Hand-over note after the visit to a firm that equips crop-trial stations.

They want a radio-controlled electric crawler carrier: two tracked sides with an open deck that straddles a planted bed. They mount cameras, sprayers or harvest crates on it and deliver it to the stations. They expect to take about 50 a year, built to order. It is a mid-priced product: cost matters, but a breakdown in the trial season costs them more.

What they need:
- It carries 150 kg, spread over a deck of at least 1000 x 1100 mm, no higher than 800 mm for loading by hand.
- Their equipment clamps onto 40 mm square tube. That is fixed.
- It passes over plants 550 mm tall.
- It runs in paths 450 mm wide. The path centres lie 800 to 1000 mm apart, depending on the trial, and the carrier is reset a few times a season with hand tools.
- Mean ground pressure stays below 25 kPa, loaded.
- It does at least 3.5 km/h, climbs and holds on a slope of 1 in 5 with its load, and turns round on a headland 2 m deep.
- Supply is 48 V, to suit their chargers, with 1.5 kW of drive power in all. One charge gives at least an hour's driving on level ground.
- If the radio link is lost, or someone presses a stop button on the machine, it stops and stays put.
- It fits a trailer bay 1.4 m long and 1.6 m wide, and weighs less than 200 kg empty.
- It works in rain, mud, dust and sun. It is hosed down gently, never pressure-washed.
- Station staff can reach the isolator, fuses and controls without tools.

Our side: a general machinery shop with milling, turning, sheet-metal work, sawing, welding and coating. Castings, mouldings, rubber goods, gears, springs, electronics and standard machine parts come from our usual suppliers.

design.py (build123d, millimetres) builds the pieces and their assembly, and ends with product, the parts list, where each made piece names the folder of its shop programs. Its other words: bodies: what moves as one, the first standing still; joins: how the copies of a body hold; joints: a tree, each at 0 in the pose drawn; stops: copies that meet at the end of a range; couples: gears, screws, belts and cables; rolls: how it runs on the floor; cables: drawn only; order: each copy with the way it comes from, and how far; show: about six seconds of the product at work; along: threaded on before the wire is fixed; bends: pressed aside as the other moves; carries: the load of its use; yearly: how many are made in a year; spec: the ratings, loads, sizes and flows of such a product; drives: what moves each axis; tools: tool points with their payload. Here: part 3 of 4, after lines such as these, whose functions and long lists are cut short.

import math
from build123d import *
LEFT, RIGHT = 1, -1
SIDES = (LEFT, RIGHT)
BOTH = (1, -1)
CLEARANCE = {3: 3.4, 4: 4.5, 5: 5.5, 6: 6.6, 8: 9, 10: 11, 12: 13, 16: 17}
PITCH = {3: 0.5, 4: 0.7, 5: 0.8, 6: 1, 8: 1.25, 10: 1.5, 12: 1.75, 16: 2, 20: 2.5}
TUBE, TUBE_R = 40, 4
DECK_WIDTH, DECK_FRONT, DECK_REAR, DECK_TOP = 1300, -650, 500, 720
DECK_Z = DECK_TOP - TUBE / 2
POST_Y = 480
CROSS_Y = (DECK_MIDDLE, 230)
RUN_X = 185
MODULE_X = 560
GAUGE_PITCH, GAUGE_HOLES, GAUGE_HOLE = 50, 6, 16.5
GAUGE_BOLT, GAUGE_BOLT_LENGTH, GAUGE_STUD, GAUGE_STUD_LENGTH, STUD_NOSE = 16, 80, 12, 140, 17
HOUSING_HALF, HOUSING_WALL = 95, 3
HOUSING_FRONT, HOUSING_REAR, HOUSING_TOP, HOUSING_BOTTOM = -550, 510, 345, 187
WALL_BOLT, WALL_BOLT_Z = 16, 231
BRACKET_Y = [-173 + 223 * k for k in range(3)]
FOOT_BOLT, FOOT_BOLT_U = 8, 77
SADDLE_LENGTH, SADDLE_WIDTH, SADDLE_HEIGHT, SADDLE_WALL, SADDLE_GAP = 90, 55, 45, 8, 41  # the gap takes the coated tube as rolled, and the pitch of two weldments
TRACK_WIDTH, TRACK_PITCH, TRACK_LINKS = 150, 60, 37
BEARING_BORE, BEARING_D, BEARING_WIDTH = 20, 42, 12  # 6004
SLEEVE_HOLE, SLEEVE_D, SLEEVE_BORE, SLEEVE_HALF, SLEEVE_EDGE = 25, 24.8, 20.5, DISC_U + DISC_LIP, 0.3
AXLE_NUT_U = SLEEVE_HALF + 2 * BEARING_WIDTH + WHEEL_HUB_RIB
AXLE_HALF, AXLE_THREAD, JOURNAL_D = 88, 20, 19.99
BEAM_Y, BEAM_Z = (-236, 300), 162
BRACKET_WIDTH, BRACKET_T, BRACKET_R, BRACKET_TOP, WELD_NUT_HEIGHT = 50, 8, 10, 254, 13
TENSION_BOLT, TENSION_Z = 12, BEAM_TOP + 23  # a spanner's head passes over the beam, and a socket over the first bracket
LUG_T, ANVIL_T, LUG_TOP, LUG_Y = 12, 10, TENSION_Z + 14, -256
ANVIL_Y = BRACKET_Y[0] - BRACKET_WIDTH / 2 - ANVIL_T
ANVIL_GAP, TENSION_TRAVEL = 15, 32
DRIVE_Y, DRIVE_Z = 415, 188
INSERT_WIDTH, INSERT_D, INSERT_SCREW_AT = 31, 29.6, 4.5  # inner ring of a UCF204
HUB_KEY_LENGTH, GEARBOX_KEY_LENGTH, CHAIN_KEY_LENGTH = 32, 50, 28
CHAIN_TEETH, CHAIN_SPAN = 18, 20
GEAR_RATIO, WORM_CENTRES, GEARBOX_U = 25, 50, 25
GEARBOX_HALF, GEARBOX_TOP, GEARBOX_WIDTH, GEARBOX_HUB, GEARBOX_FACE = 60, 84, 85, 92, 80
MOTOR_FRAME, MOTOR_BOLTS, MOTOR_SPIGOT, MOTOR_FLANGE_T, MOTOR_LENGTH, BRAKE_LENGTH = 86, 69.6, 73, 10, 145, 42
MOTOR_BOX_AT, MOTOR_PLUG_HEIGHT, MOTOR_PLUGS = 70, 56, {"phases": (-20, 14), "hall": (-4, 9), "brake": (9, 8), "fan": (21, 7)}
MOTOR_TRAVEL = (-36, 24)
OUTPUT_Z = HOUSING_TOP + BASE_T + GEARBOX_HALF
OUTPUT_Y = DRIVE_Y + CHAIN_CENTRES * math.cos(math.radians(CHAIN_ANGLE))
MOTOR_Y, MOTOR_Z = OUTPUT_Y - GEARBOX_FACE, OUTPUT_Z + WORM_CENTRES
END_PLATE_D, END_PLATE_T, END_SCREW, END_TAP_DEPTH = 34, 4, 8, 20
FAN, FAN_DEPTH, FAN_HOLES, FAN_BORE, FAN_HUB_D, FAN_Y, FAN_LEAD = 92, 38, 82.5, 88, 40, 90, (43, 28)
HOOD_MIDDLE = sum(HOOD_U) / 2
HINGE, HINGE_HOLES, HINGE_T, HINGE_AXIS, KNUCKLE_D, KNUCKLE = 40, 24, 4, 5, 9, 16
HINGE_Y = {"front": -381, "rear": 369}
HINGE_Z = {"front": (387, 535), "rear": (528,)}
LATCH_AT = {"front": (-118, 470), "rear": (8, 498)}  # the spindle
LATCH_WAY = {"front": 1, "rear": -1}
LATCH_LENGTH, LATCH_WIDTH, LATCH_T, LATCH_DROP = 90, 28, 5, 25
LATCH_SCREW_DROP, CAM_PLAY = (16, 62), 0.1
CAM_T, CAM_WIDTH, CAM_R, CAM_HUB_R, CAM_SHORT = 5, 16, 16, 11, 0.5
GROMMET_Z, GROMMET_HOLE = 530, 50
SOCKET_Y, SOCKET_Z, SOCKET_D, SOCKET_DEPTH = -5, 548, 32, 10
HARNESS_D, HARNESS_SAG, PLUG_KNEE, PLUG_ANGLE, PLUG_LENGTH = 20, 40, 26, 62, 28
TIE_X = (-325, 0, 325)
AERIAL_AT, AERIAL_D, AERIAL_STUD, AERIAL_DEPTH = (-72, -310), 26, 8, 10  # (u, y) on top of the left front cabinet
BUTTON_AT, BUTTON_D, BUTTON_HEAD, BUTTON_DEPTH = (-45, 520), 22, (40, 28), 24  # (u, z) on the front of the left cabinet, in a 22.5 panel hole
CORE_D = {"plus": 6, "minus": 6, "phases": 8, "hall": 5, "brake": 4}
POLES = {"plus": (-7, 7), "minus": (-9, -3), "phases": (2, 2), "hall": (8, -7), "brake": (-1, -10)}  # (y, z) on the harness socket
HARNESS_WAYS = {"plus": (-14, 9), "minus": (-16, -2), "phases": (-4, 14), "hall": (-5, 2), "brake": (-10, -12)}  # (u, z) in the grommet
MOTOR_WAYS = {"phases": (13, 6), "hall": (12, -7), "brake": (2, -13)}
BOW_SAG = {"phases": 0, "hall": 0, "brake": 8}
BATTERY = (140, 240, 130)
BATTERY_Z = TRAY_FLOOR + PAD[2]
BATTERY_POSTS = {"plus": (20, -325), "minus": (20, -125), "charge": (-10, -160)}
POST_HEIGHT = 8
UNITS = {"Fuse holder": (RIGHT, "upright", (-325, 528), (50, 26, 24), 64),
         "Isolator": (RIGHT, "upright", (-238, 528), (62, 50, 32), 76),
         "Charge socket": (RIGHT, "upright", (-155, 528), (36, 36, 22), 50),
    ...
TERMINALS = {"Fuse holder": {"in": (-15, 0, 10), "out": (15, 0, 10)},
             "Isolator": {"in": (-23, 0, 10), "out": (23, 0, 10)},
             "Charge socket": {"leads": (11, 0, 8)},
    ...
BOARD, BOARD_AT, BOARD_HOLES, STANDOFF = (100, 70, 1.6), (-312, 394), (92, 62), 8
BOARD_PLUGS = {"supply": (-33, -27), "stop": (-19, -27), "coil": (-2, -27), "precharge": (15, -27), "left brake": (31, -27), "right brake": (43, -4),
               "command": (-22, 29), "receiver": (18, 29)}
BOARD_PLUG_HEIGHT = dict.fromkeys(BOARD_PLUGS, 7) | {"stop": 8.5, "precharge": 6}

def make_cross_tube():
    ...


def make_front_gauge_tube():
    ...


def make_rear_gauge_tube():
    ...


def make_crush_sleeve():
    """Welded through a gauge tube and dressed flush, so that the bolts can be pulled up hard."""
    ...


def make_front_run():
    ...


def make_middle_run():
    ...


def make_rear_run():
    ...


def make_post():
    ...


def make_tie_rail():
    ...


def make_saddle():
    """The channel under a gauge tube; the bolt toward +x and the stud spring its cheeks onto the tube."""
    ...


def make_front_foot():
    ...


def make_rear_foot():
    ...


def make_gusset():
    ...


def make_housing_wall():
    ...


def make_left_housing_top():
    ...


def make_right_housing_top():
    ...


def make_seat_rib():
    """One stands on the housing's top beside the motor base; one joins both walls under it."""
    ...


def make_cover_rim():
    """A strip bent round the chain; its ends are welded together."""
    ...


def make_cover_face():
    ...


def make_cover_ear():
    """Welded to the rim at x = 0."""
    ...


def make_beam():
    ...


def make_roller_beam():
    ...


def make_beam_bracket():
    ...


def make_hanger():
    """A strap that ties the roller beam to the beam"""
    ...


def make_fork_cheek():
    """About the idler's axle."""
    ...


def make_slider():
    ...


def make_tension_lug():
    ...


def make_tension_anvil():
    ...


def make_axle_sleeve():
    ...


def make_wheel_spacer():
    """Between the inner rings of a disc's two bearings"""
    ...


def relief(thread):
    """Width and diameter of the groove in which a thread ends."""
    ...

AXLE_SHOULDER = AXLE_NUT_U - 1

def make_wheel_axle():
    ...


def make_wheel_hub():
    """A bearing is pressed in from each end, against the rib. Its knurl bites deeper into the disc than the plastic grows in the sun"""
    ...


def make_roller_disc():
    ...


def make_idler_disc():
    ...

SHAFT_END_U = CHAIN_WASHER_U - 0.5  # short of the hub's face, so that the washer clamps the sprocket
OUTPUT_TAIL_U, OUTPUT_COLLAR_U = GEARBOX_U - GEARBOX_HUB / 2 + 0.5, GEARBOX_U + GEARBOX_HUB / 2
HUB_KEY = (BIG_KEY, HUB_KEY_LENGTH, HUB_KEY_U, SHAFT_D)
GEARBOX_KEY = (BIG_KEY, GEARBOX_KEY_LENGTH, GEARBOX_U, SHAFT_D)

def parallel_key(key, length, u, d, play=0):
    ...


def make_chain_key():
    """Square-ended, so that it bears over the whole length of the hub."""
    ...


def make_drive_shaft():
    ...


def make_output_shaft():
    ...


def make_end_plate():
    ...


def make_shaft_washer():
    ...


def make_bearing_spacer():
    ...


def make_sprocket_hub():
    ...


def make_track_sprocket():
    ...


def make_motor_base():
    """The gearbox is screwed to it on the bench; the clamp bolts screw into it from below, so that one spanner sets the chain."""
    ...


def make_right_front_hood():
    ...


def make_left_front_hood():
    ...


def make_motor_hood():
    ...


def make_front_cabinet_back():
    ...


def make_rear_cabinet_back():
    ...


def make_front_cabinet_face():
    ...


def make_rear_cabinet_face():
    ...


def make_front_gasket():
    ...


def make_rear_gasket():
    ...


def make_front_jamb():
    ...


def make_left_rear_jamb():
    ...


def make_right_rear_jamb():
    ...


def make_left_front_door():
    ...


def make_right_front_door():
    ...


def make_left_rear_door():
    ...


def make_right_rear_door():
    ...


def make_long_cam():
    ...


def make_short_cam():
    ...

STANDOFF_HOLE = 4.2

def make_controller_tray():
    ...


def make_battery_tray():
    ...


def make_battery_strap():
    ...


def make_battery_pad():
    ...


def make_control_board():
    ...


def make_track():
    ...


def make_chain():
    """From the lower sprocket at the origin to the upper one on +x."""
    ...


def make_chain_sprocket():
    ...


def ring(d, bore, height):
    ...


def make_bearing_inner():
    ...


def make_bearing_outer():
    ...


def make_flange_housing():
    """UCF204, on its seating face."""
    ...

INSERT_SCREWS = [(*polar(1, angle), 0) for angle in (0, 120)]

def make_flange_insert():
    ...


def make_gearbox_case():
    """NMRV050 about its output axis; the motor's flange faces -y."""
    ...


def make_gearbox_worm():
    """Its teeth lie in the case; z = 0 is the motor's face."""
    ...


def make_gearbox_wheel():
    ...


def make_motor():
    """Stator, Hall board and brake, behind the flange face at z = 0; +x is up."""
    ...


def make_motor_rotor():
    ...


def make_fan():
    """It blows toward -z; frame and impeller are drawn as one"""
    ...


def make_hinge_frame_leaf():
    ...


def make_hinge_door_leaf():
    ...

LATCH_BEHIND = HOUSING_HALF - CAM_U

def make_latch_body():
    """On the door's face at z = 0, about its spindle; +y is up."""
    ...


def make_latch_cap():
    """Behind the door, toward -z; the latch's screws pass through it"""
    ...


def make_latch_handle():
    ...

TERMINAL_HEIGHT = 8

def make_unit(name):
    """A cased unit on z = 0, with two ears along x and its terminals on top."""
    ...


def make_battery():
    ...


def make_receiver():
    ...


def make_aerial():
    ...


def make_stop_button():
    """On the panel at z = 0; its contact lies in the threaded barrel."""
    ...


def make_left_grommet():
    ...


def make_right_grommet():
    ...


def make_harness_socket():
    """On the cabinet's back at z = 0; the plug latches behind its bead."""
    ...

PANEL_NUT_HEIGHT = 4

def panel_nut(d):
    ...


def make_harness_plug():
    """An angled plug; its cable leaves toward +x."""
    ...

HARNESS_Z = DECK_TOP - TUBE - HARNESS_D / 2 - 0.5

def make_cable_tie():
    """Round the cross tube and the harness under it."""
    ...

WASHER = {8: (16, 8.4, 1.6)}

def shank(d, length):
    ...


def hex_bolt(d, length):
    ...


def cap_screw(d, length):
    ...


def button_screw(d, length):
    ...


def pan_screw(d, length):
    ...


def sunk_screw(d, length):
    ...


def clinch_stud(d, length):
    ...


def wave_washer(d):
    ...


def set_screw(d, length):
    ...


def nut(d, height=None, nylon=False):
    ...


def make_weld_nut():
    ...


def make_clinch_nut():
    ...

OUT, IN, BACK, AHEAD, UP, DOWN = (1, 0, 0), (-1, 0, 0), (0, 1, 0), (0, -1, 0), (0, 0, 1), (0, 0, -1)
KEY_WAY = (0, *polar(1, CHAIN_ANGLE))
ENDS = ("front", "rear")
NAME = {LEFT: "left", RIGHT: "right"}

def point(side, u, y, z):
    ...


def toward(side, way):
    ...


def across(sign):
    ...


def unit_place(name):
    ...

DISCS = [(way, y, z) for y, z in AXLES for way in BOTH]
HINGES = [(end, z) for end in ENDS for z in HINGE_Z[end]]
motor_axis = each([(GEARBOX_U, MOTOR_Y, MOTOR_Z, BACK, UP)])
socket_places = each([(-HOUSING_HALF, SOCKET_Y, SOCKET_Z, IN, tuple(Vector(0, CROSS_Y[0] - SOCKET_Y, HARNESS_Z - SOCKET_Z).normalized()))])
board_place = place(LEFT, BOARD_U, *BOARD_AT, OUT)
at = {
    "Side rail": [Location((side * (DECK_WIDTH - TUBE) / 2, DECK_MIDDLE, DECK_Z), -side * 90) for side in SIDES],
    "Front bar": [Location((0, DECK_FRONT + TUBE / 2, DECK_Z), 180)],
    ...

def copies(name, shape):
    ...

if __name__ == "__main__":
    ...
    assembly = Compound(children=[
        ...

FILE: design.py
        *copies("Rear gauge tube", make_rear_gauge_tube()),  # Rear gauge tube
        *copies("Front gauge tube", make_front_gauge_tube()),  # Front gauge tube
        *copies("Cross tube", make_cross_tube()),  # Cross tube
        *copies("Front run", make_front_run()),  # Front run
        *copies("Middle run", make_middle_run()),  # Middle run
        *copies("Rear run", make_rear_run()),  # Rear run
        *copies("Cable tie", make_cable_tie()),  # Cable tie
        *copies("Crush sleeve", make_crush_sleeve()),  # Crush sleeve
        *copies("Gauge bolt", hex_bolt(GAUGE_BOLT, GAUGE_BOLT_LENGTH)),  # Gauge bolt
        *copies("Gauge nut", nut(GAUGE_BOLT, nylon=True)),  # Gauge nut
        *copies("Gauge stud", shank(GAUGE_STUD, GAUGE_STUD_LENGTH)),  # Gauge stud
        *copies("Outer stud nut", nut(GAUGE_STUD, nylon=True)),  # Outer stud nut
        *copies("Inner stud nut", nut(GAUGE_STUD, nylon=True)),  # Inner stud nut
        *copies("Post", make_post()),  # Post
        *copies("Tie rail", make_tie_rail()),  # Tie rail
        *copies("Saddle", make_saddle()),  # Saddle
        *copies("Front foot", make_front_foot()),  # Front foot
        *copies("Rear foot", make_rear_foot()),  # Rear foot
        *copies("Gusset", make_gusset()),  # Gusset
        *copies("Foot bolt", cap_screw(FOOT_BOLT, 25)),  # Foot bolt
        *copies("Foot washer", ring(*WASHER[FOOT_BOLT])),  # Foot washer
        *copies("Foot nut", nut(FOOT_BOLT, nylon=True)),  # Foot nut
        *copies("Housing wall", make_housing_wall()),  # Housing wall
        *copies("Left housing top", make_left_housing_top()),  # Left housing top
        *copies("Right housing top", make_right_housing_top()),  # Right housing top
        *copies("Seat rib", make_seat_rib()),  # Seat rib
        *copies("Wall bolt", hex_bolt(WALL_BOLT, 30)),  # Wall bolt
        *copies("Beam", make_beam()),  # Beam
        *copies("Beam bracket", make_beam_bracket()),  # Beam bracket
        *copies("Weld nut", make_weld_nut()),  # Weld nut
        *copies("Roller beam", make_roller_beam()),  # Roller beam
        *copies("Hanger", make_hanger()),  # Hanger
        *copies("Tension anvil", make_tension_anvil()),  # Tension anvil
        *copies("Slider", make_slider()),  # Slider
        *copies("Fork cheek", make_fork_cheek()),  # Fork cheek
        *copies("Tension lug", make_tension_lug()),  # Tension lug
        *copies("Tension bolt", hex_bolt(TENSION_BOLT, 110)),  # Tension bolt
        *copies("Tension nut", nut(TENSION_BOLT, nylon=True)),  # Tension nut
        *copies("Stop nut", nut(TENSION_BOLT, nylon=True)),  # Stop nut
        *copies("Axle sleeve", make_axle_sleeve()),  # Axle sleeve
        *copies("Wheel axle", make_wheel_axle()),  # Wheel axle
        *copies("Idler disc", make_idler_disc()),  # Idler disc
        *copies("Roller disc", make_roller_disc()),  # Roller disc
        *copies("Wheel hub", make_wheel_hub()),  # Wheel hub
        *copies("Wheel bearing inner", make_bearing_inner()),  # Wheel bearing inner

        *copies("Wheel bearing outer", make_bearing_outer()),  # Wheel bearing outer
        *copies("Wheel spacer", make_wheel_spacer()),  # Wheel spacer
        *copies("Axle nut", nut(AXLE_THREAD, nylon=True)),  # Axle nut
        *copies("Track", make_track()),  # Track
        *copies("Drive shaft", make_drive_shaft()),  # Drive shaft
        *copies("Hub key", parallel_key(*HUB_KEY)),  # Hub key
        *copies("Sprocket hub", make_sprocket_hub()),  # Sprocket hub
        *copies("Hub set screw", set_screw(8, 10)),  # Hub set screw
        *copies("Track sprocket", make_track_sprocket()),  # Track sprocket
        *copies("Sprocket washer", ring(*WASHER[8])),  # Sprocket washer
        *copies("Sprocket screw", cap_screw(8, 40)),  # Sprocket screw
        *copies("Sprocket nut", nut(8, nylon=True)),  # Sprocket nut
        *copies("Flange bearing", make_flange_housing()),  # Flange bearing
        *copies("Flange bearing insert", make_flange_insert()),  # Flange bearing insert
        *copies("Insert set screw", set_screw(6, 5)),  # Insert set screw
        *copies("Bearing screw", button_screw(10, 30)),  # Bearing screw
        *copies("Bearing nut", nut(10, nylon=True)),  # Bearing nut
        *copies("Bearing spacer", make_bearing_spacer()),  # Bearing spacer
        *copies("Chain key", make_chain_key()),  # Chain key
        *copies("Chain sprocket", make_chain_sprocket()),  # Chain sprocket
        *copies("Shaft washer", make_shaft_washer()),  # Shaft washer
        *copies("Shaft lock washer", wave_washer(END_SCREW)),  # Shaft lock washer
        *copies("Shaft screw", hex_bolt(END_SCREW, 20)),  # Shaft screw
        *copies("Chain", make_chain()),  # Chain
        *copies("Cover rim", make_cover_rim()),  # Cover rim
        *copies("Cover face", make_cover_face()),  # Cover face
        *copies("Cover ear", make_cover_ear()),  # Cover ear
        *copies("Cover nut", make_clinch_nut()),  # Cover nut
        *copies("Cover screw", cap_screw(5, 10)),  # Cover screw
        *copies("Motor base", make_motor_base()),  # Motor base
        *copies("Gearbox", make_gearbox_case()),  # Gearbox
        *copies("Gearbox worm", make_gearbox_worm()),  # Gearbox worm
        *copies("Gearbox wheel", make_gearbox_wheel()),  # Gearbox wheel
        *copies("Motor", make_motor()),  # Motor
        *copies("Motor rotor", make_motor_rotor()),  # Motor rotor
        *copies("Motor screw", cap_screw(6, 20)),  # Motor screw
        *copies("Output shaft", make_output_shaft()),  # Output shaft
        *copies("Gearbox key", parallel_key(*GEARBOX_KEY)),  # Gearbox key
        *copies("End plate", make_end_plate()),  # End plate
        *copies("End lock washer", wave_washer(END_SCREW)),  # End lock washer
        *copies("End screw", hex_bolt(END_SCREW, 20)),  # End screw
        *copies("Clamp washer", ring(*WASHER[8])),  # Clamp washer
        *copies("Clamp lock washer", wave_washer(8)),  # Clamp lock washer
        *copies("Clamp bolt", hex_bolt(8, 20)),  # Clamp bolt
        *copies("Gearbox screw", sunk_screw(8, 30)),  # Gearbox screw
        *copies("Gearbox nut", nut(8, nylon=True)),  # Gearbox nut
        *copies("Fan", make_fan()),  # Fan
        *copies("Fan screw", cap_screw(4, 50)),  # Fan screw
        *copies("Fan nut", nut(4, nylon=True)),  # Fan nut
        *copies("Left front hood", make_left_front_hood()),  # Left front hood
        *copies("Right front hood", make_right_front_hood()),  # Right front hood
        *copies("Motor hood", make_motor_hood()),  # Motor hood
        *copies("Front cabinet back", make_front_cabinet_back()),  # Front cabinet back
        *copies("Front cabinet face", make_front_cabinet_face()),  # Front cabinet face
        *copies("Front jamb", make_front_jamb()),  # Front jamb
        *copies("Front gasket", make_front_gasket()),  # Front gasket
        *copies("Left front door", make_left_front_door()),  # Left front door
        *copies("Right front door", make_right_front_door()),  # Right front door
        *copies("Rear cabinet back", make_rear_cabinet_back()),  # Rear cabinet back
        *copies("Rear cabinet face", make_rear_cabinet_face()),  # Rear cabinet face
        *copies("Left rear jamb", make_left_rear_jamb()),  # Left rear jamb
        *copies("Right rear jamb", make_right_rear_jamb()),  # Right rear jamb
        *copies("Rear gasket", make_rear_gasket()),  # Rear gasket
        *copies("Left rear door", make_left_rear_door()),  # Left rear door
        *copies("Right rear door", make_right_rear_door()),  # Right rear door
        *copies("Hood nut", make_clinch_nut()),  # Hood nut
        *copies("Hood screw", cap_screw(5, 8)),  # Hood screw
        *copies("Hinge frame leaf", make_hinge_frame_leaf()),  # Hinge frame leaf
        *copies("Hinge door leaf", make_hinge_door_leaf()),  # Hinge door leaf
        *copies("Hinge frame screw", pan_screw(4, 12)),  # Hinge frame screw
        *copies("Hinge door screw", pan_screw(4, 12)),  # Hinge door screw
        *copies("Hinge frame nut", nut(4, nylon=True)),  # Hinge frame nut
        *copies("Hinge door nut", nut(4, nylon=True)),  # Hinge door nut
        *copies("Latch body", make_latch_body()),  # Latch body
        *copies("Latch handle", make_latch_handle()),  # Latch handle
        *copies("Latch cap", make_latch_cap()),  # Latch cap
        *copies("Latch screw", cap_screw(4, 20)),  # Latch screw
        *copies("Long cam", make_long_cam()),  # Long cam
        *copies("Short cam", make_short_cam()),  # Short cam
        *copies("Cam screw", pan_screw(4, 8)),  # Cam screw
        *copies("Left grommet", make_left_grommet()),  # Left grommet
        *copies("Right grommet", make_right_grommet()),  # Right grommet
        *copies("Harness socket", make_harness_socket()),  # Harness socket
        *copies("Harness plug", make_harness_plug()),  # Harness plug
        *copies("Socket nut", panel_nut(SOCKET_D)),  # Socket nut
        *copies("Aerial", make_aerial()),  # Aerial
        *copies("Aerial nut", nut(AERIAL_STUD, 4)),  # Aerial nut
        *copies("Stop button", make_stop_button()),  # Stop button
        *copies("Button nut", panel_nut(BUTTON_D)),  # Button nut
        *copies("Controller tray", make_controller_tray()),  # Controller tray
        *copies("Battery tray", make_battery_tray()),  # Battery tray
        *copies("Tray nut", make_clinch_nut()),  # Tray nut
        *copies("Tray screw", cap_screw(5, 10)),  # Tray screw
        *copies("Battery", make_battery()),  # Battery
        *copies("Battery pad", make_battery_pad()),  # Battery pad
        *copies("Battery strap", make_battery_strap()),  # Battery strap
        *copies("Strap nut", make_clinch_nut()),  # Strap nut
        *copies("Strap screw", cap_screw(5, 10)),  # Strap screw
        *copies("Fuse holder", make_unit("Fuse holder")),  # Fuse holder
        *copies("Isolator", make_unit("Isolator")),  # Isolator
        *copies("Charge socket", make_unit("Charge socket")),  # Charge socket
        *copies("Motor driver", make_unit("Motor driver")),  # Motor driver
        *copies("Contactor", make_unit("Contactor")),  # Contactor
        *copies("Control fuse", make_unit("Control fuse")),  # Control fuse
        *copies("Converter", make_unit("Converter")),  # Converter
        *copies("Precharge relay", make_unit("Precharge relay")),  # Precharge relay
        *copies("Precharge resistor", make_unit("Precharge resistor")),  # Precharge resistor
        *copies("Unit stud", clinch_stud(4, 15)),  # Unit stud
        *copies("Unit nut", nut(4, nylon=True)),  # Unit nut
        *copies("Receiver", make_receiver()),  # Receiver
        *copies("Standoff", ring(STANDOFF_HOLE, 3, STANDOFF)),  # Standoff
        *copies("Control board", make_control_board()),  # Control board
        *copies("Board screw", cap_screw(3, 6)),  # Board screw
    ])


# ---------------------------------------------------------------- the product

DECK_PIECES = ("Side rail", "Front bar", "Rear gauge tube", "Front gauge tube", "Cross tube", "Front run", "Middle run", "Rear run", "Crush sleeve", "Cable tie")
TOP_OF = {LEFT: "Left housing top-1", RIGHT: "Right housing top-1"}
TRAY_OF = {LEFT: "Controller tray-1", RIGHT: "Battery tray-1"}
GROMMET_OF = {LEFT: "Left grommet-1", RIGHT: "Right grommet-1"}


def every(*names):
    return [f"{name}-{k + 1}" for name in names for k in range(len(at[name]))]


def of(side, name):
    """The copies of a piece in one module."""
    both = every(name)
    return both[:len(both) // 2] if side == LEFT else both[len(both) // 2:]


def one(side, name):
    return of(side, name)[0]


def handed(side, name):
    return f"{NAME[side].title()} {name}-1"


def hood_of(side, end):
    return one(side, "Motor hood") if end == "rear" else handed(side, "front hood")


def jamb_of(side, end):
    return one(side, "Front jamb") if end == "front" else handed(side, "rear jamb")


def saddle_of(side, end):
    return of(side, "Saddle")[ENDS.index(end)]


def sleeves_of(end):
    """Those of one gauge tube; the left module's outermost comes first."""
    count = len(SIDES) * GAUGE_HOLES
    return every("Crush sleeve")[count * ENDS.index(end):][:count]


def axis_of(copy):
    name, k = copy.rsplit("-", 1)
    return [round(v, 6) for v in at[name][int(k) - 1].z_axis.direction]


def studs_of(unit, name="Unit stud"):
    k = list(UNITS).index(unit)
    return every(name)[2 * k:2 * k + 2]


def door_share(side, name, end):
    """The copies of a hinge or latch piece on one door."""
    mine = of(side, name)
    front = len(mine) * len(HINGE_Z["front"]) // len(HINGES) if name.startswith("Hinge") else len(mine) // 2
    return mine[:front] if end == "front" else mine[front:]


def made(name, material, finish, **more):
    return {name: {"folder": name.lower().replace(" ", "_"), "material": material, "finish": finish, **more}}


def thread(d, start, end, male=False, pitch=None):
    return {"male": male, "d": d, "pitch": pitch or PITCH[d], "from": list(start), "to": list(end)}


WHITE, BLACK, ZINC = "white paint", "blackened steel", "zinc steel"
pieces = {}
for name in ("Side rail", "Front bar", "Rear gauge tube", "Front gauge tube", "Crush sleeve", "Cross tube", "Front run", "Middle run", "Rear run", "Post", "Tie rail",
             "Front foot", "Rear foot", "Gusset", "Housing wall", "Left housing top", "Right housing top", "Seat rib", "Beam", "Roller beam", "Beam bracket", "Hanger",
             "Tension anvil", "Slider", "Fork cheek", "Tension lug", "Axle sleeve", "Cover ear"):
    pieces |= made(name, "mild steel S235", WHITE)
pieces |= made("Saddle", "structural steel S355", WHITE)
for name in ("Left front hood", "Right front hood", "Motor hood", "Front cabinet back", "Rear cabinet back", "Front cabinet face", "Rear cabinet face", "Front jamb",
             "Left rear jamb", "Right rear jamb", "Left front door", "Right front door", "Left rear door", "Right rear door", "Cover rim", "Cover face"):
    pieces |= made(name, "steel DC01", WHITE)
for name in ("Controller tray", "Battery tray", "Motor base"):
    pieces |= made(name, "aluminium 5052-H32", "aluminium")
for name in ("Long cam", "Short cam", "End plate", "Shaft washer", "Bearing spacer", "Wheel spacer"):
    pieces |= made(name, "mild steel S235", ZINC)
for name in ("Wheel axle", "Drive shaft", "Output shaft", "Sprocket hub"):
    pieces |= made(name, "steel C45", ZINC)
for name in ("Roller disc", "Idler disc"):
    pieces |= made(name, "HDPE", "black plastic")
pieces |= made("Wheel hub", "free-cutting steel 11SMnPb30", BLACK) | made("Track sprocket", "PA6", "black plastic")
for name in ("Front gasket", "Rear gasket"):
    pieces |= made(name, "foam", "black rubber")
pieces |= made("Battery strap", "galvanised steel DX51D", ZINC)
pieces |= made("Battery pad", "rubber EPDM", "black rubber") | made("Control board", "FR4", "green plastic")
pieces["Wheel axle"]["threads"] = [thread(AXLE_THREAD, (0, 0, way * (AXLE_SHOULDER + relief(AXLE_THREAD)[0])), (0, 0, way * AXLE_HALF), male=True) for way in BOTH]
CHAIN_THREAD = thread(END_SCREW, (0, 0, SHAFT_END_U), (0, 0, SHAFT_END_U - END_TAP_DEPTH))
pieces["Drive shaft"]["threads"] = [CHAIN_THREAD]
pieces["Output shaft"]["threads"] = [CHAIN_THREAD, thread(END_SCREW, (0, 0, OUTPUT_TAIL_U), (0, 0, OUTPUT_TAIL_U + END_TAP_DEPTH))]
pieces["Tension lug"]["threads"] = [thread(TENSION_BOLT, (0, 0, 0), (0, 0, LUG_T))]

for name, (standard, finish) in {
        "Gauge bolt": (f"ISO4017 M16x{GAUGE_BOLT_LENGTH}", BLACK), "Gauge nut": ("ISO7040 M16", BLACK), "Wall bolt": ("ISO4017 M16x30", BLACK),
        "Gauge stud": (f"ROD M12x{GAUGE_STUD_LENGTH}", BLACK), "Outer stud nut": ("ISO7040 M12", BLACK), "Inner stud nut": ("ISO7040 M12", BLACK),
        "Foot bolt": ("ISO4762 M8x25", BLACK), "Foot washer": ("ISO7089 M8", ZINC), "Foot nut": ("ISO7040 M8", ZINC),
        "Tension bolt": ("ISO4017 M12x110", ZINC), "Tension nut": ("ISO7040 M12", ZINC), "Stop nut": ("ISO7040 M12", ZINC),
        "Wheel bearing inner": ("BEARING 6004", "steel"), "Wheel bearing outer": ("BEARING 6004", BLACK), "Axle nut": ("ISO7040 M20", ZINC),
        "Hub set screw": ("ISO4026 M8x10", BLACK), "Sprocket washer": ("ISO7089 M8", ZINC), "Sprocket screw": ("ISO4762 M8x40", BLACK), "Sprocket nut": ("ISO7040 M8", ZINC),
        "Bearing screw": ("ISO7380 M10x30", BLACK), "Bearing nut": ("ISO7040 M10", ZINC), "Insert set screw": ("ISO4026 M6x5", BLACK),
        "Shaft screw": ("ISO4017 M8x20", BLACK), "Shaft lock washer": ("DIN137 M8", ZINC), "Fan screw": ("ISO4762 M4x50", ZINC), "Fan nut": ("ISO10511 M4", ZINC),
        "Motor screw": ("ISO4762 M6x20", BLACK), "End screw": ("ISO4017 M8x20", ZINC), "End lock washer": ("DIN137 M8", ZINC),
        "Clamp washer": ("ISO7089 M8", BLACK), "Clamp lock washer": ("DIN137 M8", ZINC), "Clamp bolt": ("ISO4017 M8x20", BLACK),
        "Gearbox screw": ("ISO10642 M8x30", ZINC), "Gearbox nut": ("ISO7040 M8", ZINC),
        "Cover nut": ("CLINCH M5", ZINC), "Cover screw": ("ISO4762 M5x10", ZINC),
        "Hood nut": ("CLINCH M5", ZINC), "Hood screw": ("ISO4762 M5x8", ZINC), "Hinge frame screw": ("ISO7045 M4x12", ZINC), "Hinge door screw": ("ISO7045 M4x12", ZINC),
        "Hinge frame nut": ("ISO10511 M4", ZINC), "Hinge door nut": ("ISO10511 M4", ZINC),
        "Latch screw": ("ISO4762 M4x20", ZINC), "Cam screw": ("ISO7045 M4x8", ZINC), "Aerial nut": ("ISO4035 M8", ZINC),
        "Tray nut": ("CLINCH M5", ZINC), "Tray screw": ("ISO4762 M5x10", ZINC), "Strap nut": ("CLINCH M5", ZINC), "Strap screw": ("ISO4762 M5x10", ZINC),
        "Unit stud": ("STUD M4x15", ZINC), "Unit nut": ("ISO10511 M4", ZINC), "Standoff": ("STANDOFF M3x8", ZINC), "Board screw": ("ISO4762 M3x6", ZINC)}.items():
    pieces[name] = {"bought": standard, "finish": finish}

MOTOR_NAME = "brushless motor 86 frame 48 V 750 W 3000 rpm with Hall sensors, winding thermistor and spring-applied brake 2 N m, 12 V 10 W"
GEARBOX_NAME = f"worm gearbox NMRV050 {GEAR_RATIO}:1, oil-filled, 86-frame input"
FLANGE_NAME = "sealed flange ball bearing UCF204"
HINGE_NAME, LATCH_NAME = "zinc butt hinge 40 x 40", "swing-handle cabinet lock 90 x 28 with detent"
for name, (sold_as, material, finish, grams) in {
        "Track": (f"rubber track belt {TRACK_WIDTH} x {TRACK_PITCH} x {TRACK_LINKS}, aramid cord", "rubber NR", "black rubber", 7000),
        "Chain": (f"roller chain 08B-1, {2 * CHAIN_SPAN + CHAIN_TEETH} links", "steel", "#3a3634 paint", 510),
        "Motor": (MOTOR_NAME, "steel", "black paint", 3400), "Motor rotor": (MOTOR_NAME, "steel", "steel", 1000),
        "Gearbox": (GEARBOX_NAME, "aluminium", "dark grey paint", 2000), "Gearbox worm": (GEARBOX_NAME, "steel", "steel", 500), "Gearbox wheel": (GEARBOX_NAME, "bronze", "brass", 1000),
        "Flange bearing": (FLANGE_NAME, "cast iron", "dark grey paint", 530), "Flange bearing insert": (FLANGE_NAME, "steel", "steel", 90),
        "Hub key": ("parallel key DIN 6885 A 8 x 7 x 32", "steel", "steel", 13), "Gearbox key": ("parallel key DIN 6885 A 8 x 7 x 50", "steel", "steel", 21),
        "Chain key": (f"parallel key DIN 6885 B 6 x 6 x {CHAIN_KEY_LENGTH}", "steel", "steel", 8),
        "Chain sprocket": (f"sprocket 08B-1, {CHAIN_TEETH} hardened teeth, finished bore 20 H7 with keyway", "steel C45", "#5e5c58 paint", 550),
        "Fan": ("axial fan 92 x 92 x 38, 12 V 4 W, IP68", "PBT-GF30", "black plastic", 190),
        "Hinge frame leaf": (HINGE_NAME, "zinc", "black paint", 24), "Hinge door leaf": (HINGE_NAME, "zinc", "black paint", 20),
        "Latch body": (LATCH_NAME, "zinc", "#c4c4c6 paint", 90), "Latch handle": (LATCH_NAME, "zinc", "#8c8c90 paint", 35),
        "Latch cap": ("rear cap for a 90 x 28 cabinet lock", "PA6", "black plastic", 15),
        "Weld nut": ("hexagon weld nut DIN 929 M16", "steel", WHITE, 30),
        "Left grommet": ("membrane cable entry plate for a 50 hole, pierced 8 times", "rubber EPDM", "black rubber", 20),
        "Right grommet": ("membrane cable entry plate for a 50 hole, pierced twice", "rubber EPDM", "black rubber", 20), "Cable tie": ("cable tie 4 x 300", "PA6", "white plastic", 1),
        "Harness socket": ("keyed bulkhead socket M32, 2 poles of 100 A, 3 of 50 A and 9 for signals, IP67", "PA6", "black plastic", 60), "Socket nut": ("lock nut M32 x 1.5", "PA6", "black plastic", 4),
        "Harness plug": ("keyed angled push-pull plug, 2 poles of 100 A, 3 of 50 A and 9 for signals, IP67", "PA6", "black plastic", 80),
        "Aerial": ("sealed 2.4 GHz puck aerial with M8 stud", "ABS", "white plastic", 15), "Receiver": ("2.4 GHz 6-channel radio receiver 5 V 0.2 W", "ABS", "black plastic", 15),
        "Battery": ("lithium battery pack 48 V 20 Ah with 100 A protection board and thermistor", "ABS", "#2456a6 plastic", 6000),
        "Fuse holder": ("MIDI fuse holder with 80 A 58 V fuse", "PA6", "black plastic", 45), "Isolator": ("battery isolator switch 60 V 100 A", "PA6", "#c0281e plastic", 160),
        "Charge socket": ("keyed two-pole charge socket 60 V 10 A", "PC", "grey plastic", 30),
        "Motor driver": ("two-channel brushless motor driver 48 V, 2 x 20 A, 2 x 40 A peak, with motor thermistor inputs, finned case", "aluminium", "aluminium", 1000),
        "Contactor": ("DC contactor 60 V 100 A with mirror contact, coil 12 V 4 W", "PA6", "black plastic", 220), "Converter": ("DC converter 48 V to 12 V 5 A, current-limited", "aluminium", "aluminium", 120),
        "Control fuse": ("blade fuse holder with 3 A 58 V fuse", "PA6", "black plastic", 15),
        "Precharge relay": ("sealed DC relay 60 V 10 A, coil 12 V 1.6 W", "PA6", "black plastic", 35),
        "Precharge resistor": ("aluminium-housed resistor 47 ohm 25 W", "aluminium", "brass", 15),
        "Stop button": ("latching emergency stop button, 22 mm panel mount, 40 mm mushroom, normally closed, 24 V 3 A, IP65", "PC", "#c0281e plastic", 30),
        "Button nut": ("lock nut M22 x 1", "PA6", "black plastic", 2)}.items():
    pieces[name] = {"bought": sold_as, "material": material, "finish": finish, "grams": grams}
pieces["Cable tie"]["flexible"] = True
pieces["Gearbox"]["threads"] = [thread(6, (a * MOTOR_BOLTS / 2, -GEARBOX_FACE, z), (a * MOTOR_BOLTS / 2, 12 - GEARBOX_FACE, z))
                                for a in BOTH for z in (WORM_CENTRES - MOTOR_BOLTS / 2, WORM_CENTRES + MOTOR_BOLTS / 2)]
pieces["Flange bearing insert"]["threads"] = [thread(6, *[(x * d / 2, y * d / 2, INSERT_SCREW_AT) for d in (BEARING_BORE, INSERT_D)]) for x, y, _ in INSERT_SCREWS]
pieces["Weld nut"]["threads"] = [thread(WALL_BOLT, (0, 0, 0), (0, 0, WELD_NUT_HEIGHT))]
pieces["Latch body"]["threads"] = [thread(4, (0, -drop, 0), (0, -drop, LATCH_T - 0.5)) for drop in LATCH_SCREW_DROP]
pieces["Latch handle"]["threads"] = [thread(4, (0, 0, -LATCH_BEHIND - CAM_T + 0.2), (0, 0, 10 - LATCH_BEHIND - CAM_T))]
for body, ring_nut, d, depth, pitch in (("Harness socket", "Socket nut", SOCKET_D, SOCKET_DEPTH, 1.5), ("Stop button", "Button nut", BUTTON_D, BUTTON_DEPTH, 1)):
    pieces[body]["threads"] = [thread(d, (0, 0, 0), (0, 0, -depth), male=True, pitch=pitch)]
    pieces[ring_nut]["threads"] = [thread(d, (0, 0, 0), (0, 0, PANEL_NUT_HEIGHT), pitch=pitch)]
pieces["Aerial"]["threads"] = [thread(AERIAL_STUD, (0, 0, 0), (0, 0, -AERIAL_DEPTH), male=True)]


def unscrewed(d, travel):
    """Whole turns, in degrees."""
    return math.ceil(travel / PITCH[d]) * 360


def join(how, first, second):
    """Each of the first with each of the second."""
    return [[a, b, how] for a in ([first] if isinstance(first, str) else first) for b in ([second] if isinstance(second, str) else second)]


# All welds are MIG seams, made in jigs; those on the thin cabinet sheets are stitched and sealed before coating.
# Where a tube butts on another it is welded all round; the bead fills the groove at the other's corner and is not drawn
# Cabinets, hinges, latches and tray screws are bedded in a film of non-setting sealant, which is not drawn
# Every screw that has neither a lock nut nor a spring washer is set with thread locker. Axle nuts take 50 N m, shaft screws 25, gauge bolts 110 and gauge studs 75.
BARS = every("Front gauge tube", "Cross tube", "Rear gauge tube")
joins = join("weld", every("Side rail"), BARS + every("Front bar")) + join("tie", every("Cable tie"), "Cross tube-1")
for k, run in enumerate(("Front run", "Middle run", "Rear run")):
    joins += join("weld", every(run), BARS[k:k + 2])
joins += join("weld", sleeves_of("front"), BARS[0]) + join("weld", sleeves_of("rear"), BARS[-1])
joins += join("press", every("Standoff"), TRAY_OF[LEFT]) + join("press", every("Strap nut"), TRAY_OF[RIGHT])
joins += join("glue", "Receiver-1", TRAY_OF[LEFT])  # on double-sided foam tape
joins += join("glue", every("Battery pad")[:2], TRAY_OF[RIGHT]) + join("glue", "Battery pad-3", "Battery strap-1")
for name, unit in UNITS.items():
    joins += join("press", studs_of(name), TRAY_OF[unit[0]])

MOTOR_TORQUE, MOTOR_RPM, DRIVE_EFFICIENCY = 2.4, 3000, 0.7
DOOR_SWING, BOLT_TRAVEL, STUD_TRAVEL = 150, GAUGE_BOLT_LENGTH + 2, STUD_NOSE + SADDLE_WIDTH + 1.5 * GAUGE_STUD
ON_CHAIN_END = ("Bearing spacer", "Chain key", "Chain sprocket", "Shaft washer", "Shaft lock washer", "Shaft screw")
bodies, joints, couples, stops, drives = {"deck": []}, [], [], [], []
for side in SIDES:
    n = NAME[side]
    module = f"{n} module"
    posts, sleeves, discs = of(side, "Post"), of(side, "Axle sleeve"), of(side, "Idler disc") + of(side, "Roller disc")
    for post, saddle, plate, gussets in zip(posts, [saddle_of(side, end) for end in ENDS], (one(side, "Front foot"), one(side, "Rear foot")), (of(side, "Gusset")[:4], of(side, "Gusset")[4:])):
        joins += join("weld", post, [plate, saddle, one(side, "Tie rail")]) + join("weld", gussets, [post, plate])
    joins += join("weld", of(side, "Housing wall"), TOP_OF[side]) + join("press", of(side, "Tray nut"), TOP_OF[side])
    joins += join("weld", of(side, "Seat rib"), TOP_OF[side]) + join("weld", of(side, "Seat rib")[1], of(side, "Housing wall"))
    joins += join("weld", one(side, "Cover rim"), of(side, "Cover face") + of(side, "Cover ear"))
    joins += join("press", of(side, "Cover nut")[:2], one(side, "Housing wall")) + join("press", of(side, "Cover nut")[2:], one(side, "Rear cabinet face"))
    for k, bracket in enumerate(of(side, "Beam bracket")):
        joins += join("weld", of(side, "Weld nut")[k::len(BRACKET_Y)], bracket)
    joins += join("weld", one(side, "Beam"), of(side, "Beam bracket") + of(side, "Hanger") + of(side, "Tension anvil"))
    joins += join("weld", one(side, "Slider"), of(side, "Fork cheek") + of(side, "Tension lug"))
    joins += join("weld", sleeves[0], of(side, "Fork cheek")) + join("weld", one(side, "Roller beam"), sleeves[1:] + of(side, "Hanger"))
    joins += join("snap", one(side, "Harness plug"), one(side, "Harness socket"))
    joins += join("snap", GROMMET_OF[side], [hood_of(side, end) for end in ENDS])

    def hinge(name, members, u, y, z, axis, on=module, **more):
        bodies[name] = members
        joints.append({"name": name, "type": "hinge", "on": on, "moves": name, "at": point(side, u, y, z), "axis": list(axis), **more})

    def slide(name, members, u, y, z, axis, on=module, **more):
        hinge(name, members, u, y, z, axis, on, type="slide", **more)

    pulled = {}
    for k, (end, way) in enumerate(zip(ENDS, (AHEAD, BACK))):
        # Each nut is turned all the way off, then the bolt is drawn straight; the stud screws out of its inner nut, which is left where it sat
        bolt, stud, y, inward = f"{n} {end} gauge bolt", f"{n} {end} gauge stud", way[1] * POST_Y, [-v for v in way]
        pulled |= {f"{bolt} nut": unscrewed(GAUGE_BOLT, BOLT_TRAVEL + 2), bolt: BOLT_TRAVEL,
                   f"{stud} nut": unscrewed(GAUGE_STUD, STUD_TRAVEL + 2), stud: unscrewed(GAUGE_STUD, STUD_TRAVEL)}
        for joint, piece, u, axis, on, more in (
                (bolt, "Gauge bolt", GAUGE_PITCH / 2, way, module, {"type": "slide", "after": {f"{bolt} nut": pulled[f"{bolt} nut"]}}),
                (f"{bolt} nut", "Gauge nut", GAUGE_PITCH / 2, inward, bolt, {"type": "screw", "pitch": PITCH[GAUGE_BOLT]}),
                (stud, "Gauge stud", -GAUGE_PITCH / 2, inward, module, {"type": "screw", "pitch": PITCH[GAUGE_STUD], "after": {f"{stud} nut": pulled[f"{stud} nut"]}}),
                (f"{stud} nut", "Outer stud nut", -GAUGE_PITCH / 2, way, stud, {"type": "screw", "pitch": PITCH[GAUGE_STUD]})):
            hinge(joint, [of(side, piece)[k]], u, y, DECK_Z, axis, on, range=[0, pulled[joint]], comes_out=True, **more)
    # The range is what the saddle can slide; the holes hold it only at 0, 50, 100, 150 and 200, with the deck unloaded for the change
    gauge_travel = [MODULE_X + SADDLE_LENGTH / 2 + TUBE - DECK_WIDTH / 2, MODULE_X - SADDLE_LENGTH / 2 - RUN_X - TUBE / 2]
    joints.insert(0, {"name": f"{n} gauge", "type": "slide", "on": "deck", "moves": module, "at": point(side, 0, POST_Y, DECK_Z), "axis": toward(side, IN),
                      "range": gauge_travel, "after": pulled, "holds_by": [of(side, "Gauge bolt")[1], sleeves_of("rear")[GAUGE_HOLES * SIDES.index(side)]]})
    stops += [{"joint": f"{n} gauge", "at": end, "between": [saddle_of(side, "rear"), one(side, tube)]} for end, tube in zip(gauge_travel, ("Side rail", "Rear run"))]
    idler_set = [c for name, count in (("Axle sleeve", 1), ("Wheel axle", 1), ("Wheel bearing inner", 4), ("Wheel spacer", 2), ("Axle nut", 2)) for c in of(side, name)[:count]]
    turns_per_mm, idler_travel = 360 / PITCH[TENSION_BOLT], [LUG_Y + LUG_T - BEAM_Y[0], TENSION_TRAVEL]
    hinge(f"{n} tension nut", of(side, "Tension nut"), 0, ANVIL_Y, TENSION_Z, BACK, range=[end * turns_per_mm for end in idler_travel],
          holds_by=[one(side, "Tension nut"), one(side, "Tension bolt")])
    slide(f"{n} idler slide", idler_set + [c for name in ("Slider", "Fork cheek", "Tension lug", "Tension bolt", "Stop nut") for c in of(side, name)], 0, BEAM_Y[0], BEAM_Z, AHEAD,
          range=idler_travel)
    stops += [{"joint": f"{n} idler slide", "at": end, "between": [one(side, a), one(side, b)]} for end, (a, b) in zip(idler_travel, (("Tension lug", "Beam"), ("Stop nut", "Tension anvil")))]
    couples.append({"follows": f"{n} idler slide", "drive": f"{n} tension nut", "ratio": 1 / turns_per_mm, "between": [one(side, "Tension bolt"), one(side, "Tension nut")]})
    slot_play = (CLEARANCE[8] - 8) / 2
    chain_travel = [MOTOR_TRAVEL[0] - slot_play, MOTOR_TRAVEL[1] + slot_play]
    slide(f"{n} chain adjustment", [c for name in ("Motor base", "Gearbox", "Motor", "Motor screw", "Gearbox screw", "Gearbox nut", "Clamp washer", "Clamp lock washer",
                                                 "Clamp bolt") for c in of(side, name)],
          GEARBOX_U, OUTPUT_Y, HOUSING_TOP, BACK, range=chain_travel, holds_by=[one(side, "Motor base"), TOP_OF[side]])
    stops += [{"joint": f"{n} chain adjustment", "at": end, "between": [bolt, TOP_OF[side]]} for end, bolt in zip(chain_travel, of(side, "Clamp bolt")[1::-1])]
    hinge(f"{n} track", [c for name in ("Drive shaft", "Hub key", "Sprocket hub", "Hub set screw", "Track sprocket", "Sprocket washer", "Sprocket screw", "Sprocket nut",
                                        "Flange bearing insert", "Insert set screw") for c in of(side, name)]
          + [of(side, name)[0] for name in ON_CHAIN_END], 0, DRIVE_Y, DRIVE_Z, OUT)
    hinge(f"{n} gearbox output", [one(side, name) for name in ("Output shaft", "Gearbox wheel", "Gearbox key", "End plate", "End lock washer", "End screw")]
          + [of(side, name)[1] for name in ON_CHAIN_END], GEARBOX_U, OUTPUT_Y, OUTPUT_Z, OUT, f"{n} chain adjustment")
    hinge(f"{n} rotor", [one(side, "Motor rotor"), one(side, "Gearbox worm")], GEARBOX_U, MOTOR_Y, MOTOR_Z, BACK, f"{n} chain adjustment")
    # Track and chain go round with their wheels, and follow the idler and the gearbox as these are set; each is drawn in one shape
    couples += [{"follows": f"{n} gearbox output", "drive": f"{n} track", "between": of(side, "Chain sprocket")[::-1], "belt": one(side, "Chain")},
                {"follows": f"{n} rotor", "drive": f"{n} gearbox output", "ratio": GEAR_RATIO, "between": [one(side, "Gearbox worm"), one(side, "Gearbox wheel")], "unit": True}]
    rated = MOTOR_TORQUE * GEAR_RATIO * DRIVE_EFFICIENCY
    drives.append({"joint": f"{n} track", "by": [one(side, "Motor"), one(side, "Motor rotor")], "rated": rated, "peak": 2 * rated, "speed": MOTOR_RPM * 6 / GEAR_RATIO, "brake": True})
    for k, ((way, y, z), wheel) in enumerate(zip(DISCS, discs)):
        name = f"{n} {'outer' if way > 0 else 'inner'} {f'roller {k // 2}' if k > 1 else 'idler'}"
        hub, rings = of(side, "Wheel hub")[k], of(side, "Wheel bearing outer")[2 * k:2 * k + 2]
        hinge(name, [wheel, hub, *rings], way * (SLEEVE_HALF + AXLE_NUT_U) / 2, y, z, OUT, module if k > 1 else f"{n} idler slide")
        joins += join("press", [wheel, *rings], hub)
        couples.append({"follows": name, "drive": f"{n} track", "between": [wheel, one(side, "Track sprocket")], "belt": one(side, "Track")})
    for end in ENDS:
        face, seal = (one(side, f"{end.title()} {name}") for name in ("cabinet face", "gasket"))
        jamb, leaf = jamb_of(side, end), handed(side, f"{end} door")
        cam, latch = one(side, "Long cam" if end == "front" else "Short cam"), f"{n} {end} latch"
        share = {name: door_share(side, name, end) for name in ("Hinge door screw", "Hinge door nut", "Hinge door leaf", "Latch body", "Latch handle", "Latch screw",
                                                                "Latch cap", "Cam screw", "Hood nut")}
        joins += join("weld", hood_of(side, end), [face, one(side, f"{end.title()} cabinet back")]) + join("weld", jamb, face) + join("glue", seal, jamb)
        joins += join("press", share["Hood nut"], hood_of(side, end))
        hinge(f"{n} {end} door", [leaf, *[c for name in ("Hinge door leaf", "Hinge door screw", "Hinge door nut", "Latch body", "Latch cap", "Latch screw") for c in share[name]]],
              HOUSING_HALF + HINGE_AXIS, HINGE_Y[end], HINGE_Z[end][0], (0, 0, -side * LATCH_WAY[end]), range=[0, DOOR_SWING], after={latch: 90}, holds_by=[cam, jamb])
        hinge(latch, [*share["Latch handle"], cam, *share["Cam screw"]], HOUSING_HALF, *LATCH_AT[end], (LATCH_WAY[end], 0, 0), on=f"{n} {end} door", range=[0, 90],
              holds_by=share["Latch handle"] + share["Latch body"])
        stops += [{"joint": latch, "at": angle, "between": [cam, share["Latch screw"][0]]} for angle in (0, 90)]

moving = {c for members in bodies.values() for c in members}
for side in SIDES:
    bodies[f"{NAME[side]} module"] = [f"{name}-{k + 1}" for name, spots in at.items() if name not in DECK_PIECES for k, spot in enumerate(spots)
                                      if spot.position.X * side > 0 and f"{name}-{k + 1}" not in moving]


def put(names, way=None, travel=None, **more):
    return {"put": [names] if isinstance(names, str) else list(names), **({"from": list(way), "travel": travel} if way else {}), **more}


def group(name, *steps):
    return {"group": name, "steps": list(steps)}


def deck_steps():
    return group("deck", *[group(f"{end} gauge tube", put(f"{end.title()} gauge tube-1"), put(sleeves_of(end), BACK, 45)) for end in ENDS],
                 put("Side rail-1"), put("@rear gauge tube", BACK, 60), put("Front bar-1", AHEAD, 60), put("@front gauge tube", UP, 60), put(every("Cross tube"), UP, 60),
                 put("Side rail-2", IN, 60), put(every("Front run", "Middle run", "Rear run"), UP, 60))


def tray_steps(side):
    out, inward = toward(side, OUT), toward(side, IN)
    units = {name: out if unit[1] == "upright" else UP for name, unit in UNITS.items() if unit[0] == side}
    steps = [put(TRAY_OF[side]), put(every("Standoff" if side == LEFT else "Strap nut"), inward, 20), *[put(studs_of(name), [-v for v in way], 20) for name, way in units.items()]]
    if side == LEFT:
        steps += [put(["Control board-1", "Receiver-1"], path=[[20, 0, 0], [0, 0, 10], [180, 0, 0]]), put(every("Board screw"), out, 20)]
    else:
        steps += [put(every("Battery pad")[:2], UP, 20), put("Battery-1", out, 160), group("strap", put("Battery strap-1"), put("Battery pad-3", inward, 160)),
                  put("@strap", out, 160), put(every("Strap screw"), out, 20)]
    for name, way in units.items():
        steps += [put(f"{name}-1", way, 220), put(studs_of(name, "Unit nut"), way, 15)]
    return group(f"{NAME[side]} tray", *steps)

def cabinet_steps(side, end):
    out, inward, title, n = toward(side, OUT), toward(side, IN), end.title(), f"{NAME[side]} {end}"
    share = lambda name: door_share(side, name, end)
    from_below = lambda u, y: [[side * u, 0, 0], [0, y, 0], [0, 0, -240]]
    steps = [group(f"{n} face", put(one(side, f"{title} cabinet face")), put(jamb_of(side, end), inward, 20),
                   *[put(copy, inward, 20) for copy in of(side, "Cover nut")[2:] if end == "rear"]),
             put(hood_of(side, end)), put(share("Hood nut"), UP, 10), put(f"@{n} face", out, 20), put(one(side, f"{title} cabinet back"), inward, 20),
             put(one(side, f"{title} gasket"), out, 20),
             group(f"{n} door leaf", put(handed(side, f"{end} door")), put(share("Latch body") + share("Latch handle"), out, 30),
                   put(share("Latch cap"), inward, 30), put(share("Latch screw"), inward, 25),
                   *[put(pair, out, 20) for pair in zip(share("Hinge frame leaf"), share("Hinge door leaf"))],
                   put(share("Hinge door screw"), out, 20), put(share("Hinge door nut"), inward, 20)),
             put(f"@{n} door leaf", out, 30), put(share("Hinge frame screw"), out, 20), put(share("Hinge frame nut"), path=from_below(-40, LATCH_WAY[end] * 30)),
             *[put(copy, path=from_below(-40, -LATCH_WAY[end] * 30)) for copy in (one(side, "Long cam" if end == "front" else "Short cam"), share("Cam screw"))]]
    if end == "rear":
        steps += [put(one(side, "Harness socket"), inward, 30), put(one(side, "Socket nut"), path=from_below(30, 40))]
    elif side == LEFT:
        steps += [put("Aerial-1", UP, 20), put("Aerial nut-1", DOWN, 240), put("Stop button-1", AHEAD, 30), put("Button nut-1", path=[[0, 40, 0], [0, 0, -240]])]
    return group(f"{n} cabinet", *steps)


def module_steps(side):
    n, out, inward = NAME[side], toward(side, OUT), toward(side, IN)
    mine = lambda *names: [c for name in names for c in of(side, name)]
    ways = [toward(side, across(way)) for way, _, _ in DISCS]
    hangers, flanges, inserts, sleeves = mine("Hanger"), mine("Flange bearing"), mine("Flange bearing insert"), mine("Axle sleeve")
    key_way = toward(side, KEY_WAY)
    steps = [
        group(f"{n} fork", put(mine("Slider")), put(mine("Tension lug"), UP, 20), put(mine("Fork cheek"), AHEAD, 80), put(sleeves[0], out, 70), put(mine("Tension bolt"), AHEAD, 120)),
        put(mine("Beam")), put(mine("Tension anvil"), UP, 20), put(mine("Beam bracket"), UP, 40), put(hangers, DOWN, 40),
        put(mine("Weld nut")[:3], inward, 20), put(mine("Weld nut")[3:], out, 20),
        group(f"{n} roller beam", put(mine("Roller beam")), put(sleeves[1:], out, 70)), put(f"@{n} roller beam", DOWN, 30),
        put(mine("Tension nut"), UP, 30), put(f"@{n} fork", AHEAD, 140), put(mine("Stop nut"), BACK, 25), put(mine("Wheel axle"), out, 130)]
    for k, wheel in enumerate(mine("Idler disc", "Roller disc")):
        back, front = ([mine("Wheel bearing outer")[j], mine("Wheel bearing inner")[j]] for j in (2 * k, 2 * k + 1))
        steps += [group(f"{n} wheel {k + 1}", put(mine("Wheel hub")[k]), put(back, [-v for v in ways[k]], 20), put(wheel, [-v for v in ways[k]], 45),
                        put(mine("Wheel spacer")[k], ways[k], 35), put(front, ways[k], 30)),
                  put(f"@{n} wheel {k + 1}", ways[k], 70), put(mine("Axle nut")[k], ways[k], 35)]
    steps += [
        group(f"{n} drive shaft", put(mine("Drive shaft")), put(mine("Hub key"), key_way, 15),
              group(f"{n} sprocket", put(mine("Sprocket hub")), put(mine("Track sprocket"), inward, 40), put(mine("Sprocket washer"), inward, 20), put(mine("Sprocket screw"), inward, 50),
                    put(mine("Sprocket nut"), out, 20)),
              put(f"@{n} sprocket", inward, 130), put(mine("Hub set screw"), [-v for v in key_way], 15),
              put([flanges[0], inserts[0]], out, 100), put([flanges[1], inserts[1]], inward, 60), *[put(screw, axis_of(screw), 10) for screw in mine("Insert set screw")]),
        put(mine("Track"), in_place="wound"),  # an endless belt, worked over the wheels from the side with the idler drawn in
        put(f"@{n} drive shaft", out, 250),
        group(f"{n} body", put(TOP_OF[side]), put(mine("Housing wall"), DOWN, 40), put(mine("Tray nut"), DOWN, 10), put(mine("Cover nut")[:2], inward, 20),
              put(mine("Seat rib")[0], UP, 20), put(mine("Seat rib")[1], DOWN, 220), put(mine("Fan"), UP, 20), put(mine("Fan screw"), UP, 55), put(mine("Fan nut"), DOWN, 15),
              group(f"{n} gearmotor", put(mine("Gearbox", "Gearbox worm", "Gearbox wheel")), put(mine("Motor base"), DOWN, 20), put(mine("Gearbox screw"), DOWN, 40),
                    *[put(mine("Gearbox nut")[k:k + 2], path=[[0, 0, 13], [side * way * 60, 0, 0]]) for k, way in ((0, 1), (2, -1))],
                    put(mine("Motor", "Motor rotor"), AHEAD, 50), put(mine("Motor screw"), AHEAD, 25),
                    group(f"{n} stub", put(mine("Output shaft")), put(mine("Gearbox key"), key_way, 15)), put(f"@{n} stub", out, 110),
                    put(mine("End plate"), inward, 15), put(mine("End lock washer"), inward, 15), put(mine("End screw"), inward, 30)),
              put(f"@{n} gearmotor", UP, 45), put(mine("Clamp washer"), DOWN, 20), put(mine("Clamp lock washer"), DOWN, 20), put(mine("Clamp bolt"), DOWN, 30),
              tray_steps(side), put(f"@{n} tray", UP, 30), put(mine("Tray screw"), UP, 15),
              cabinet_steps(side, "rear"), put(f"@{n} rear cabinet", path=[[side * 45, 0, 0], [0, 0, 240]]),
              cabinet_steps(side, "front"), put(f"@{n} front cabinet", UP, 240), put(mine("Hood screw"), DOWN, 15), put(GROMMET_OF[side], BACK, 15),
              *[group(f"{n} {end} leg", put(mine(f"{end.title()} foot")), put(mine("Post")[k], UP, 20), put(mine("Gusset")[4 * k:4 * k + 4], UP, 50), put(saddle_of(side, end), UP, 20))
                for k, end in enumerate(ENDS)],
              group(f"{n} post frame", put(mine("Tie rail")), put(f"@{n} front leg", AHEAD, 60), put(f"@{n} rear leg", BACK, 60)),
              put(f"@{n} post frame", path=[[0, 0, 5], [side * 250, 0, 0]]), put(mine("Foot bolt"), DOWN, 35), put(mine("Foot washer"), UP, 25), put(mine("Foot nut"), UP, 25)),
        put(f"@{n} body", path=[[0, -62, 0], [0, 0, 200]]),
        put(mine("Wall bolt")[:3], out, 40), put(mine("Wall bolt")[3:], inward, 40),
        put(mine("Bearing screw")[:4], out, 40), put(mine("Bearing screw")[4:], inward, 40), put(mine("Bearing nut")[:4], inward, 20), put(mine("Bearing nut")[4:], out, 20),
        put(mine("Bearing spacer"), out, 70), put(mine("Chain key"), key_way, 8),
        put(mine("Chain sprocket"), out, 50), put(mine("Shaft washer"), out, 25), put(mine("Shaft lock washer"), out, 15), put(mine("Shaft screw"), out, 25),
        put(mine("Chain"), in_place="wound"),  # closed with a connecting link, which is drawn as a plain link
        group(f"{n} chain cover", put(mine("Cover rim")), put(mine("Cover face"), out, 20), put(mine("Cover ear"), inward, 20)),
        put(f"@{n} chain cover", out, 60), put(mine("Cover screw"), out, 20)]
    return group(f"{n} module", *steps)


order = [deck_steps(), module_steps(LEFT), module_steps(RIGHT), put("@deck"), put("@left module", DOWN, 60), put("@right module", DOWN, 60),
         put(every("Gauge bolt")[::2], path=[[0, -90, 0], [0, 0, 60]]), put(every("Gauge bolt")[1::2], BACK, 90),
         put(every("Gauge nut")[::2], BACK, 30), put(every("Gauge nut")[1::2], AHEAD, 30),
         *[step for k, (stud, inner, outer) in enumerate(zip(*map(every, ("Gauge stud", "Inner stud nut", "Outer stud nut")))) for step in (
             group(f"stud {k + 1}", put(stud), put(inner, axis_of(inner), 75)), put(f"@stud {k + 1}", axis_of(inner), 80), put(outer, axis_of(outer), 25))],
         *[put(one(side, "Harness plug"), toward(side, IN), 120) for side in SIDES], put(every("Cable tie"), in_place="tied")]


def tip(spot, x, y, z):
    return list((spot * Pos(x, y, z)).position)


def terminal(name, which, beside=None):
    """Its top or, for a second lug under the same nut, its side."""
    x, y, d = TERMINALS[name][which]
    a, b = beside or (0, 0)
    return tip(unit_place(name), x + a * d / 2, y + b * d / 2, UNITS[name][3][2] + TERMINAL_HEIGHT / (2 if beside else 1))


def board_plug(name):
    return tip(board_place, *BOARD_PLUGS[name], BOARD[2] + BOARD_PLUG_HEIGHT[name])


def battery_post(name):
    return point(RIGHT, *BATTERY_POSTS[name], BATTERY_Z + BATTERY[2] + POST_HEIGHT)


def lead(d, colour, corners, on, bend=4):
    """A cable along the corners, each rounded to bend diameters or what its legs allow; on(point) names the body that holds it there."""
    spots = [Vector(c) for c in corners]
    ways = [(b - a).normalized() for a, b in zip(spots, spots[1:])]
    wants = [0, *[bend * d * math.tan(math.radians(a.get_angle(b)) / 2) for a, b in zip(ways, ways[1:])], 0]
    room = [min(1, ((b - a).length - 0.5) / max(wants[k] + wants[k + 1], 0.5)) for k, (a, b) in enumerate(zip(spots, spots[1:]))]
    through = [(spots[0], ways[0])]
    for k in range(1, len(ways)):
        cut = wants[k] * min(room[k - 1:k + 1])
        through += [(spots[k] - ways[k - 1] * cut, ways[k - 1]), (spots[k] + ways[k] * cut, ways[k])]
    through.append((spots[-1], ways[-1]))
    return {"d": d, "finish": f"{colour} rubber", "through": [[on(spot), [round(v, 2) for v in spot], [round(v, 4) for v in way]] for spot, way in through]}


def wire(side, d, colour, start, via, end):
    """Inside one module; via are (u, y, z)."""
    return lead(d, colour, [start, *[point(side, *p) for p in via], end],
                lambda spot: f"{NAME[side]} {'chain adjustment' if spot.Y > MOTOR_Y - MOTOR_BOX_AT - 11 else 'module'}")


def pole(core, u=SOCKET_DEPTH - HOUSING_HALF):
    return u, SOCKET_Y + POLES[core][0], SOCKET_Z + POLES[core][1]


def in_grommet(way, *ys):
    return [(HOOD_MIDDLE + way[0], y, GROMMET_Z + way[1]) for y in ys]


def to_socket(side, core, colour, start, via, turn_y):
    """From the front cabinet through the grommet to the harness socket."""
    return wire(side, CORE_D[core], colour, start, [*via, *in_grommet(HARNESS_WAYS[core], turn_y, pole(core)[1]), pole(core, -60)], point(side, *pole(core)))


def motor_plug(side, core):
    x, y, z = tip(motor_axis[SIDES.index(side)], MOTOR_PLUG_HEIGHT, MOTOR_PLUGS[core][0], -MOTOR_BOX_AT - 10)
    return side * x - MODULE_X, y, z


def to_motor(side, core, start, via):
    """The last of via is a bow that leaves slack for the chain adjustment."""
    u, y, z = motor_plug(side, core)
    bow = (*via[-1][:2], via[-1][2] - BOW_SAG[core])
    return wire(side, CORE_D[core], "black", start, [*via[:-1], bow, (u, y - 30, z)], point(side, u, y, z))


def to_left_motor(core, start, via, turn_y):
    before, (u, y, z) = in_grommet(MOTOR_WAYS[core], turn_y, 10)
    return to_motor(LEFT, core, start, [*via, before, (u, y, z), (u - 55, y + 52, z)])


def to_fan(side):
    """From the motor's terminal box, where it is joined to the brake's leads, down past the motor."""
    (u, y, z), top = motor_plug(side, "fan"), HOUSING_TOP + FAN_DEPTH
    foot, clear, bow = GEARBOX_U + side * FAN_LEAD[0], GEARBOX_U + side * (MOTOR_FRAME / 2 + 10), FAN_Y + FAN_LEAD[1]
    return wire(side, 3, "black", point(side, u, y, z), [(u, bow - 10, z), (clear, bow - 30, z - 20), (clear, bow, top + 45), (foot, bow, top + 20)], point(side, foot, bow, top))


def harness():
    along, aside = polar(1, PLUG_ANGLE)
    drop = math.dist((SOCKET_Y, SOCKET_Z), (CROSS_Y[0], HARNESS_Z))
    ends = [tip(spot, PLUG_LENGTH * aside, 0, PLUG_KNEE + PLUG_LENGTH * along) for spot in socket_places]
    knee = MODULE_X - HOUSING_HALF - PLUG_KNEE - drop * along / aside
    under = [(x, CROSS_Y[0], HARNESS_Z - sag) for x, sag in ((knee, 0), (TIE_X[1] - 35, 0), (TIE_X[0] / 2, HARNESS_SAG), (TIE_X[0] + 35, 0), (-knee, 0))]
    return lead(HARNESS_D, "black", [ends[0], *under, ends[1]], lambda spot: "deck" if abs(spot.X) < RUN_X + TUBE else f"{NAME[math.copysign(1, spot.X)]} module", bend=3.2)


# 48 V, 40 A (81 A for seconds): battery - 80 A fuse - isolator - harness - contactor - motor driver; 10 mm2 cores. The charge socket goes to the pack's protection board.
# 48 V, 3 A: the control fuse, ahead of the contactor, feeds the converter, and the precharge relay and resistor that bridge the contactor (1.2 A at most).
# 12 V, 5 A: the converter supplies the control board (2.9 A).
# 12 V safe, 2.8 A: the board's relay K1 feeds the coils of contactor and precharge relay, both brakes and both fans, each output switched by a MOSFET.
# 5 V, 0.1 A: the board's regulator, for its processor and the receiver. The board commands the driver over RS-485 and ramps each change of speed.
# Start: the mirror contact shows the contactor open, the driver's link charges for half a second, the contactor closes and the brakes lift.
# Stop, by the button, the handset's stop switch or a lost radio link: the board ramps down in 0.6 s (0.18 g), then sets the brakes and opens the contactor.
# Each motor: phases (20 A, 40 A peak), Hall sensors and thermistor on its channel of the driver, which cuts back the current as the winding warms;
# brake and fan in parallel on one output of the board. The right motor's leads cross in the harness.
# At the board the stop lead ends in a latching Micro-Fit plug and the precharge lead in a JST PH; neither fits another socket.
# Red and black leads of 3 and 6, except the fans', are single cores; each other lead holds all the cores of its circuit in one sheath.
cables = [
    harness(),
    wire(RIGHT, 6, "red", battery_post("plus"), [(20, -340, 528)], terminal("Fuse holder", "in")),
    wire(RIGHT, 6, "red", terminal("Fuse holder", "out"), [(-10, -310, 528), (-10, -261, 528)], terminal("Isolator", "in")),
    to_socket(RIGHT, "plus", "red", terminal("Isolator", "out"), [(25, -215, 528), (25, -130, 539)], -80),
    to_socket(RIGHT, "minus", "black", battery_post("minus"), [(20, -125, 524)], -80),
    wire(RIGHT, 5, "grey", battery_post("charge"), [(-10, -144, 528)], terminal("Charge socket", "leads")),
    *[to_motor(RIGHT, core, point(RIGHT, *pole(core)), [pole(core, motor_plug(RIGHT, core)[0] + 40)]) for core in MOTOR_WAYS],
    *[to_fan(side) for side in SIDES],
    to_socket(LEFT, "plus", "red", terminal("Contactor", "in"), [(-33, -114, 490)], -90),
